We want to start selling a gas chromatography capillary column to testing labs. They use them up all the time and are tired of ones that arrive damaged or tangled. Their methods fix the inside: 30 m long, give or take half a metre, 0.25 mm bore, with a 0.25 µm general-purpose 5% phenyl-type film. Trace compounds mustn't stick or break down on the way through. The ends have to go through the 0.4 mm ferrules of ordinary 1/16 inch capillary fittings. Plan on 20,000 a year.

It lives in an instrument oven that runs from -50 to 300 °C, in a space 215 mm across and 35 mm deep. Keep the whole thing under 35 g so that it follows the oven quickly. The user needs at least 450 mm of loose tube at each end without the rest coming undone. People will pick it up by any point on its rim, lean a fingertip on it or squeeze it across, so allow 2 N for that. On the shelf both ends must be sealed against air and damp, and the seals should pull off by hand with less than 2 N. Each column also needs a permanent identification that stays with it in the oven, with 60 x 25 mm free for marking.

Apart from the tube itself, I want to spend no more than €3 on materials and making. We're a small wire and pressed-metal shop with a rubber press. We can't draw fine tube or treat its bore, and I won't pay for a large mould tool.

**Design reasoning**

**What the brief comes down to**

The column is 30 m of very thin tube that must stay coiled, touch nothing sharp and still release its two ends. The load cases are a 2 N fingertip on the frame, a 2 N squeeze across it, and the column's own weight when it is held flat by one point of the rim. Everything that stays on in the oven must stand 300 °C.

**1. Buy the tube finished, in fused silica**

Steel capillary of the same section would weigh 1,581 mm³ × 0.0079 = 12.5 g against about 3 g for silica. That would bring this column to 38.5 g, over the limit, and bare steel is active towards trace compounds. I choose fused silica with a polyimide coat, 0.36 mm outside, which passes the 0.4 mm ferrule. We can't treat a bore ourselves, so we buy it deactivated and with its film bonded, rated from -60 to 350 °C.

**2. How tightly the glass may bend**

Bending stress is E × glass radius / bend radius. The glass under the coat is about 0.32 mm across. A 100 mm coil would give 72,000 × 0.16 / 50 = 230 MPa before anything else bent it. A 180 mm coil gives 128 MPa, takes 53 turns, and leaves room in the 215 mm space for a frame round it.

**3. What holds 53 springy turns**

- A spool of 0.5 mm steel sheet, 180 mm across and 20 mm wide, weighs π × 180 × 20 × 0.5 × 0.0079 = 45 g. It is too heavy. Thinner steel or aluminium would pass on mass, but the wall still shields the inner turns from the oven air and its cut edges lie beside the glass.
- A moulded frame needs the large tool we can't have, and even PEEK is only good for about 250 °C in long service.
- A wire cage is light and open, and the glass meets only round wire. It also suits our trade and the €3.

I choose the cage: eleven upright pins on one ring. A second ring on top would add 9 g and close the cage, so the upper end would have to be threaded out.

**4. A weave that locks itself**

The tube passes outside two pins, then inside two. With eight or twelve pins, every turn would take the same side of a given pin. Ten would mix the sides, but half the gaps would have no crossings. Eleven shifts the pattern by one pin each turn, so every pin has about half the turns on each side and every gap has crossings. The regular weave bends the tube to about 79 mm radius. The tightest place is near the lower tip, at about 60 mm, or 190 MPa. That is under a third of the roughly 700 MPa proof stress to specify for the tube.

**5. Pins that keep the turns on**

Each pin is one 1.4 mm stainless 304 wire, 28 mm high, with two legs 10.8 mm apart. Two welds to the ring stop it from turning. Its S-shaped head reaches 7.1 mm inward and outward of the legs, over the whole band of turns, so none rides off the top. The foot stands on the bench, and the wire's two cut ends meet there, well below the glass.

**6. One ring, outside the legs**

The ring is 1.6 mm wire. Its mean diameter is 183 mm and its centre is 6.9 mm above the bench. The lowest woven turn rests on it. Outside the legs, it leaves the inside free for the first turn.

A 2 N squeeze across it gives 2 × 91.5 / π = 58 N·mm, or 145 MPa on a section modulus of 0.402 mm³. In 1.0 mm wire this would be about 590 MPa, far past what the wire bears where the welds have softened it. Even the pins' 1.4 mm wire, with 0.269 mm³, would see 216 MPa, and soft 304 yields at about 205 MPa. The thicker ring adds 7.0 × (1.6² / 1.4² − 1) = 2.1 g and a second wire to stock.

**7. Two ends that come free**

The first turn is not woven. It lies inside all the pins, so about 590 mm draws inward. The last turn lies loosely on top, under the heads, and is lifted past one head at a time, giving about 560 mm. Both tips rest inside the coil, where they are hard to knock.

**8. Seals without a hole**

Each tip is pushed 5.5 mm into a solid silicone plug, 5 mm across and 8 mm long. The rubber closes on the tube all round. Taking 0.5 MPa of grip and a friction of 0.3, the pull is 0.5 × 6.2 mm² × 0.3 = 0.9 N. A solid plug needs no core pin in the mould.

**9. Identification that can't reach the glass**

A 71 × 40 × 0.5 mm aluminium tag lies inside the coil, where the space is free. It weighs 3.7 g. In steel it would weigh 11 g and bring the column to 36 g. Two soft steel straps hold it loosely, and it tips about 18° for reading before it meets them. The straps pass about 1 mm below the lowest strand, and their cut ends lie under the ring.

**Making the pieces**

- Pins: formed on a wire former, then tumbled. This asks for one continuous wire with straights between bends.
- Ring: rolled, butt welded and dressed. The seam goes between the legs of one pin.
- Tag: pierced and blanked in one stroke, tumbled, anodised blue and laser marked. Corners are round and holes stand well in from the edges.
- Straps: cut from strip of their own width, formed open and tumbled.
- Plugs: compression moulded in silicone.
- Bought: the finished capillary.

**Assembly**

1. Stand the eleven pins in the fixture. Bring the ring on from the foot end, because the heads overhang it.
2. Weld both legs of each pin to the ring, and passivate the cage.
3. Pass the straps through the tag, fold them shut and weld them under the ring.
4. With all welding done, lay the first turn inside the pins and weave the rest.
5. Test the column, cut it to length, tuck in the ends and plug them.

**Check against the brief**

- Length, bore and film: met. The path is about 30.0 m, with half a metre allowed either way; bore and film are bought to specification.
- Trace compounds: to be tested on the finished column. The tube is bought deactivated.
- Ferrule: met, 0.36 mm in 0.4 mm.
- Space: met, 194 mm over the heads and 28 mm high, in 215 and 35 mm.
- Mass: met, about 29 g against 35 g (pins 12.3, ring 9.1, tag 3.7, tube 3, straps and plugs 0.9).
- Loose ends of 450 mm: met, about 590 and 560 mm. The upper one is slower to free.
- -50 to 300 °C: met by the materials with the plugs off, but not shown for the weave. The steel cage grows 90 × 0.000017 × 280 = 0.4 mm in radius and the glass hardly at all. The bending this adds has to be worked out before release; if it is too much, the weave must be looser. Whether the blue dye keeps its colour is to be tested.
- 2 N fingertip, standing on the bench: met on the frame, to be tested on the turns of glass. On the end of a head, 7.3 mm from the nearer leg, it gives at most 2 × 7.3 / 0.269 = 54 MPa.
- 2 N squeeze: met across the ring. It sees 145 MPa, and even where the welds soften the wire, 304 yields only at about 205 MPa. A squeeze on the heads, which stand further out, also twists the ring, and is to be tested.
- Held by one point of the rim: to be tested. Each leg of the held pin sees 0.29 × 90 / 2 / 0.269 = 49 MPa, but I expect the far side to droop rather more than 5 mm. That is the 8 mm of a 1.4 mm ring, × 0.29 / 0.27 × (1.4 / 1.6)⁴, as if only the ring bent; the held pin bends too, and is no thicker than before. That stays open: if turns shift in the test, the ring and pins must be thicker.
- Seals: pull-off under 2 N and tightness on the shelf are to be tested. A crumb of rubber may stay in the tip, so the user trims the end before fitting.
- Marking area: met, 71 × 29 mm clear below the holes for the 60 × 25 mm asked. How long the mark itself lasts in the oven is to be tested.
- €3: not costed. A single-stroke tag and coreless plugs serve it; a second wire size doesn't. The weaving needs its own machine, and that is the largest open cost.
- 20,000 a year: not shown. The weaving time and cost per column have to be worked out first.
- Arriving undamaged and untangled: not shown. The packing isn't in the model yet; it has to be designed, then drop-tested with a column inside.

**Before release**

The column can't be released until its ring has passed the squeeze on the heads, and the bending that the hot cage adds to the glass has been worked out and found safe.

design.py (build123d, millimetres) builds the pieces and their assembly, and ends with product, the parts list, where each made piece names the folder of its shop programs. Its other words: bodies: what moves as one, the first standing still; joins: how the copies of a body hold; joints: a tree, each at 0 in the pose drawn; holds_by: the pair that keeps a setting, or hand, or load; flexible: thin and springy; stops: copies that meet at the end of a range; order: each copy with the way it comes from, and how far; show: about six seconds of the product at work; set: formed after fitting; comes_out: pulls right out; slack: loose by nature, but captive; bends: pressed aside as the other moves; in_place: wound, tied or threaded where it sits; yearly: how many are made in a year; spec: the ratings, loads, sizes and flows of such a product.

FILE: design.py
"""GC capillary column, 30 m x 0.25 mm: a fused silica tube woven round eleven wire pins that are welded to a ring."""

from math import atan2, degrees, hypot, pi, sqrt

from build123d import *


# Capillary
TUBE_D = 0.36  # over the polyimide; takes the 0.4 mm ferrule of a 1/16 inch GC fitting
BORE_D = 0.25  # its 0.25 um film is too thin to draw
COIL_R = 90
TURNS = 53
RISE = TUBE_D / 2 + 0.005  # a turn, as the strands nest
TWILL = 1.1  # inside or outside each pin's middle, where the strand lies on a leg
# The leads lie loosely, as (outward, lift) at each pin. The first turn stays inside all pins, so that it draws out freely
LOWER_LEAD = [(-2.6, 3), (-2.1, 0), (-1.1, -0.4), *[(-0.9, -0.4)] * 3, (-1.3, -0.4), (-1.7, -0.4), (-1.3, -0.4), *[(-0.9, -0.4)] * 2]
UPPER_LEAD = [(1.2, 0.5), (2.5, 1), (-1.6, 2), (-1.6, 2), (1.2, 1), (1.2, 1), (1.6, 1.5), (-1, 1), (1.2, 0.5), (2, 2.5), (-1.8, 1)]

# Pins
PINS = 11
FIRST_PIN = -4  # degrees; the weave starts here and runs clockwise
WIRE_D = 1.4
PIN_H = 28
PIN_BEND_R = 2
LOBE_R = 2.4
BAR_L = 7.5  # the straight middle of the S
BAR_SLANT, LIMB_SLANT = 7, 14
FOOT_GAP = 0.4

# Ring
RING_D, RING_Z = 1.6, 6.9  # a hoop of thicker wire than the pins, outside the legs and under the weave

# Tag
TAG_W, TAG_H, TAG_R = 71, 40, 3
TAG_T = 0.5
TAG_TOP = 81  # its far edge, from the coil's axis
HOLE_D, HOLE_PITCH, HOLE_EDGE = 5, 56, 8.5
TAG_SWING = 18  # degrees, until the holes' rims meet the straps

# Straps
STRAP_W = 3
STRAP_T, STRAP_BEND_R = 0.3, 0.6
NOSE_OUT, NOSE_H = 1, 2.83  # the fold in the tag's hole: from the hole's middle, and its height
STRAP_LAP = 3  # both ends lie under the ring, which keeps the glass off them

# Plugs
PLUG_D, PLUG_L, PLUG_EDGE = 5, 8, 0.5
PLUG_DEPTH = 5.5  # it is moulded solid, and the tip spears its own way in
PLUG_PULL, PLUG_NEWTONS = 7, 1
PLUG_PLACES = [((83.8, 18, 11), 109), ((84.5, -3, 19), -92)]

PIN_STEP = 360 / PINS
SPAN = 2 * pi * COIL_R / PINS
HOLE_Y = TAG_TOP - HOLE_EDGE
RING_R = COIL_R + (WIRE_D + RING_D) / 2
COIL_Z = RING_Z + (RING_D + TUBE_D) / 2  # the lowest woven turn lies on the ring
STRAP_ANGLE = degrees(atan2(HOLE_PITCH / 2, HOLE_Y))
PLUGS = [Plane(mouth, z_dir=Vector(1, 0).rotate(Axis.Z, way)) for mouth, way in PLUG_PLACES]


def weave():
    """The tube's place and direction at each pin. The twill goes outside two and inside two, riding over the turn before."""
    passes = range(TURNS * PINS)
    out = [TWILL if k % 4 < 2 else -TWILL for k in passes]
    high = [COIL_Z + RISE * (k / PINS - k % 2) for k in passes]
    for k, (outward, lift) in [*enumerate(LOWER_LEAD), *zip(passes[-PINS:], UPPER_LEAD)]:
        out[k], high[k] = outward, high[k] + lift
    out += [hypot(plug.origin.X, plug.origin.Y) - COIL_R for plug in reversed(PLUGS)]  # after the last pin, and before the first
    for k in passes:
        angle, slant = FIRST_PIN - k * PIN_STEP, (out[k + 1] - out[k - 1]) / SPAN
        yield (Vector(COIL_R + out[k], 0, high[k]).rotate(Axis.Z, angle),
               Vector(slant, -1, RISE / PINS / SPAN).normalized().rotate(Axis.Z, angle))


def span_arcs(a, way_a, b, way_b):
    """Two tangent arcs from one place and direction to the next."""
    chord, both = b - a, way_a + way_b
    along = chord.dot(both)
    reach = chord.dot(chord) / (along + sqrt(along**2 + (4 - both.dot(both)) * chord.dot(chord)))
    middle = (a + b + (way_a - way_b) * reach) / 2
    return Edge.make_tangent_arc(a, way_a, middle), Edge.make_tangent_arc(middle, chord - both * reach, b)


def capillary_path():
    """From the tip in the lower plug, up through the weave, to the tip in the upper plug."""
    lower, upper = PLUGS
    places = [(lower.origin, -lower.z_dir), *weave(), (upper.origin, upper.z_dir)]
    return [Edge.make_line(lower.origin + lower.z_dir * PLUG_DEPTH, lower.origin),
            *[arc for here, there in zip(places, places[1:]) for arc in span_arcs(*here, *there)],
            Edge.make_line(upper.origin, upper.origin + upper.z_dir * PLUG_DEPTH)]


def make_capillary():
    """The tube is straight by nature, and is sprung into its weave."""
    path = capillary_path()
    with BuildSketch(Plane(path[0] @ 0, z_dir=path[0] % 0)) as section:
        Circle(TUBE_D / 2)
        Circle(BORE_D / 2, mode=Mode.SUBTRACT)
    wall = section.sketch.face()
    faces = [wall]
    for edge in path:  # the section is carried from tip to tip, so the bore is open all the way
        if edge.geom_type == GeomType.LINE:
            faces += [Face.extrude(rim, edge @ 1 - edge @ 0) for rim in wall.edges()]
            wall = wall.translate(edge @ 1 - edge @ 0)
        else:
            axis, angle = Axis(edge.arc_center, edge.normal()), degrees(edge.length / edge.radius)
            faces += [Face.revolve(rim, angle, axis) for rim in wall.edges()]
            wall = wall.rotate(axis, angle)
    return Solid(Shell([*faces, wall]))


def pin_path():
    """From the middle of the foot, up one leg, through the S and down the other; x points out of the coil."""
    drop = PIN_H - WIRE_D
    with BuildLine() as half:
        start = Vector(BAR_L / 2, 0).rotate(Axis.Z, -BAR_SLANT)
        lobe = JernArc(start, start, LOBE_R, 180 + BAR_SLANT - LIMB_SLANT)
        leg = lobe @ 1 - (lobe % 1) * ((lobe @ 1).X / (lobe % 1).X)
        FilletPolyline(lobe @ 1, leg, (0, leg.Y, -drop), (0, FOOT_GAP / 2, -drop), radius=PIN_BEND_R)
    wire = Wire([*half.edges(), Edge.make_line(start, -start), *(Rot(Z=180) * half.line).edges()])
    return Pos(Z=PIN_H - WIRE_D / 2) * wire


def make_pin():
    path = pin_path()
    with BuildPart() as pin:
        with BuildSketch(Plane(path @ 0, z_dir=path % 0)):
            Circle(WIRE_D / 2)
        sweep(path=path)
    return pin.part


def make_ring():
    with BuildPart() as ring:
        Torus(RING_R, RING_D / 2)
    return ring.part


def make_tag():
    with BuildPart() as tag:
        with BuildSketch():
            RectangleRounded(TAG_W, TAG_H, TAG_R, align=(Align.CENTER, Align.MAX))
            with Locations((-HOLE_PITCH / 2, -HOLE_EDGE), (HOLE_PITCH / 2, -HOLE_EDGE)):
                Circle(HOLE_D / 2, mode=Mode.SUBTRACT)
        extrude(amount=TAG_T)
    return tag.part


def strap_corners(shut=True):
    """The middle of the strip, as (from the coil's axis, height). It comes with its long leg upright, and is folded shut over the tag."""
    nose, back = hypot(HOLE_PITCH / 2, HOLE_Y) + NOSE_OUT, RING_R + STRAP_LAP / 2
    floor, roof = STRAP_T / 2, RING_Z - (RING_D + STRAP_T) / 2
    hook = [(back - STRAP_LAP, roof - STRAP_T), (back, roof - STRAP_T), (back, floor), (nose, floor)]
    leg = [(nose, NOSE_H), (back - STRAP_LAP - STRAP_BEND_R, roof), (back, roof)]
    if shut:
        return hook + leg
    return [*hook, (nose, NOSE_H + strap_line(hook + leg).length - strap_line(hook + leg[:1]).length)]


def strap_line(corners):
    return (Plane.XZ * FilletPolyline(*corners, radius=STRAP_BEND_R + STRAP_T / 2)).wire()


def make_strap(shut=True):
    middle = strap_line(strap_corners(shut))
    with BuildPart() as strap:
        for edge in middle.edges():
            with BuildSketch(Plane(edge @ 0, x_dir=(0, 1, 0), z_dir=edge % 0)):
                Rectangle(STRAP_W, STRAP_T)
            sweep(path=edge)
    return strap.part


def make_plug():
    with BuildPart() as plug:
        Cylinder(PLUG_D / 2, PLUG_L, align=(Align.CENTER, Align.CENTER, Align.MIN))
        fillet(plug.edges().filter_by(GeomType.CIRCLE), PLUG_EDGE)
    return plug.part


LEG_Y = pin_path().bounding_box().max.Y
PIN_R = sqrt(COIL_R**2 - LEG_Y**2)  # both legs stand on the coil's circle

if __name__ == "__main__":
    pin, strap, plug = make_pin(), make_strap(), make_plug()
    assembly = Compound(children=[
        Location() * make_capillary(),  # Capillary-1
        *[Rot(Z=FIRST_PIN - k * PIN_STEP) * Pos(PIN_R) * pin for k in range(PINS)],  # Pin
        Location((0, 0, RING_Z), FIRST_PIN) * make_ring(),  # Ring-1
        Pos(0, TAG_TOP, STRAP_T) * make_tag(),  # Tag-1
        *[Rot(Z=90 + side * STRAP_ANGLE) * strap for side in (1, -1)],  # Strap
        *[place.location * plug for place in PLUGS],  # Plug
    ])

PIN_NAMES = [f"Pin-{k + 1}" for k in range(PINS)]
STRAP_NAMES = ["Strap-1", "Strap-2"]
ENDS = [(f"plug {k}", f"Plug-{k}", place) for k, place in enumerate(PLUGS, 1)]
PLUGS_ON, PLUGS_OFF = ({joint: travel for joint, _, _ in ENDS} for travel in (0, PLUG_PULL))
HEAD = Vector(PIN_R, 0, PIN_H - WIRE_D / 2).rotate(Axis.Z, FIRST_PIN - 3 * PIN_STEP)  # of Pin-4, where the hand takes the cage
GRAMS = 29

product = {
    "name": "GC capillary column 30 m x 0.25 mm",
    "yearly": 20000,
    "pieces": {
        # Bought with its bore deactivated and its film laid, cross-linked and conditioned. A column maker does that chemistry
        # itself, on the woven coil; no machine here can
        "Capillary": {"bought": "polyimide-coated fused silica GC capillary 0.25 x 0.36 mm, 30 m, deactivated, "
                                "with 0.25 um bonded silarylene phase (5% phenyl type), -60 to 350 C",
                      "material": "quartz glass", "finish": "#b0561a plastic", "grams": 3, "flexible": True},
        "Ring": {"folder": "ring", "material": "stainless steel 304", "finish": "stainless steel"},
        "Pin": {"folder": "pin", "material": "stainless steel 304", "finish": "stainless steel"},
        "Tag": {"folder": "tag", "material": "aluminium 5052-H32", "finish": "#6ba0e2 anodised aluminium"},
        "Strap": {"folder": "strap", "material": "stainless steel 304", "finish": "stainless steel", "set": True},
        "Plug": {"folder": "plug", "material": "silicone", "finish": "#e2d6d4 plastic"},  # milky, translucent rubber
    },
    "bodies": {"coil": ["Ring-1", "Capillary-1"], "tag": ["Tag-1"], **{joint: [copy] for joint, copy, _ in ENDS}},
    "joins": [
        *[[name, "Ring-1", "weld"] for name in PIN_NAMES],  # resistance welds where both legs cross the ring
        *[[name, "Ring-1", "weld"] for name in STRAP_NAMES],  # one resistance weld through both ends of the strap, with the wire as its projection
        ["Capillary-1", "Ring-1", "rests"],  # woven round the pins, and captive between the ring and the heads
    ],
    "joints": [
        # No pin: the tag tips on its far edge inside the straps
        {"name": "tag", "type": "hinge", "on": "coil", "moves": "tag", "at": [0, TAG_TOP, STRAP_T], "axis": [-1, 0, 0],
         "range": [0, TAG_SWING], "slack": True, "holds_by": "hand"},
        *[{"name": joint, "type": "slide", "on": "coil", "moves": joint, "at": place.origin, "axis": place.z_dir,
           "range": [0, PLUG_PULL], "comes_out": True, "holds_by": [copy, "Capillary-1"]} for joint, copy, place in ENDS],
    ],
    "bends": [[copy, "Capillary-1"] for _, copy, _ in ENDS],  # the tip parts the rubber, which closes on it
    "stops": [{"joint": "tag", "at": at, "between": ["Tag-1", "Strap-1"]} for at in (0, TAG_SWING)],
    "order": [
        {"put": PIN_NAMES},  # standing in the welding fixture
        {"put": ["Ring-1"], "from": [0, 0, -1], "travel": 10},
        {"group": "tag", "steps": [{"put": ["Tag-1"]}, {"put": STRAP_NAMES, "from": [0, 0, -1], "travel": 20}]},
        {"put": ["@tag"], "from": [0, 0, -1], "travel": 10},
        {"put": ["Capillary-1"], "in_place": "wound"},  # after all welding
        *[{"put": [copy], "from": place.z_dir, "travel": PLUG_PULL} for _, copy, place in ENDS],
    ],
    "show": [
        {"move": {"tag": TAG_SWING}, "seconds": 1},
        {"move": {"tag": 0}, "seconds": 0.8},
        *[{"move": {joint: PLUG_PULL}, "seconds": 1.3} for joint, _, _ in ENDS],
        {"move": PLUGS_ON, "seconds": 1.5},
    ],
    "spec": {
        "size": [192, 192, PIN_H],
        "grams": GRAMS,
        "wetted": ["Capillary-1"],
        "meets": ["methanol", "hexane", "dichloromethane"],
        "range_c": [-60, 350],  # in the oven, with the plugs off
        "bar": 2,
        "loads": [{"on": "Pin-4", "newtons": 2, "way": [0, 0, -1], "at": HEAD}],  # a fingertip
        "flows": [{"of": "helium", "bar": 2, "in": PLUGS[0].origin, "out": PLUGS[1].origin,
                   "open": PLUGS_OFF, "shut": PLUGS_ON, "bore": BORE_D}],
        "acts": [
            {"act": "lift", "mate": "oven hanger", "grip": "Pin-4", "at": HEAD, "curve": [[0, GRAMS / 100], [100, GRAMS / 100]], "source": "worked"},
            {"act": "tip the tag to read it", "joint": "tag", "from": 0, "to": TAG_SWING, "grip": "Tag-1",
             "at": [0, TAG_TOP - TAG_H, STRAP_T], "hold": "Ring-1", "by": [["Tag-1", "Strap-1"]],
             "curve": [[0, 0.02], [TAG_SWING, 0.02]], "source": "worked"},
            *[{"act": f"pull off {joint}", "joint": joint, "from": 0, "to": PLUG_PULL, "grip": copy,
               "at": place.origin + place.z_dir * PLUG_L / 2, "hold": "Capillary-1", "by": [[copy, "Capillary-1"]],
               "curve": [[0, 0], [0.3, PLUG_NEWTONS], [PLUG_DEPTH, 0], [PLUG_PULL, 0]],
               "source": "worked"} for joint, copy, place in ENDS],
            {"act": "thread the ferrule on", "mate": "1/16 inch ferrule, 0.4 mm bore", "grip": "Capillary-1", "at": PLUGS[0].origin,
             "curve": [[0, 0.05], [200, 0.05]], "source": "estimate: it runs free along the unwoven first turn"},
            *[{"act": f"push on {joint}", "joint": joint, "from": PLUG_PULL, "to": 0, "grip": copy,
               "at": place.origin + place.z_dir * PLUG_L / 2, "hold": "Capillary-1", "by": [[copy, "Capillary-1"]],
               "curve": [[PLUG_PULL, 0], [PLUG_DEPTH, 0], [0, PLUG_NEWTONS]],
               "source": "worked"} for joint, copy, place in ENDS],
        ],
    },
}
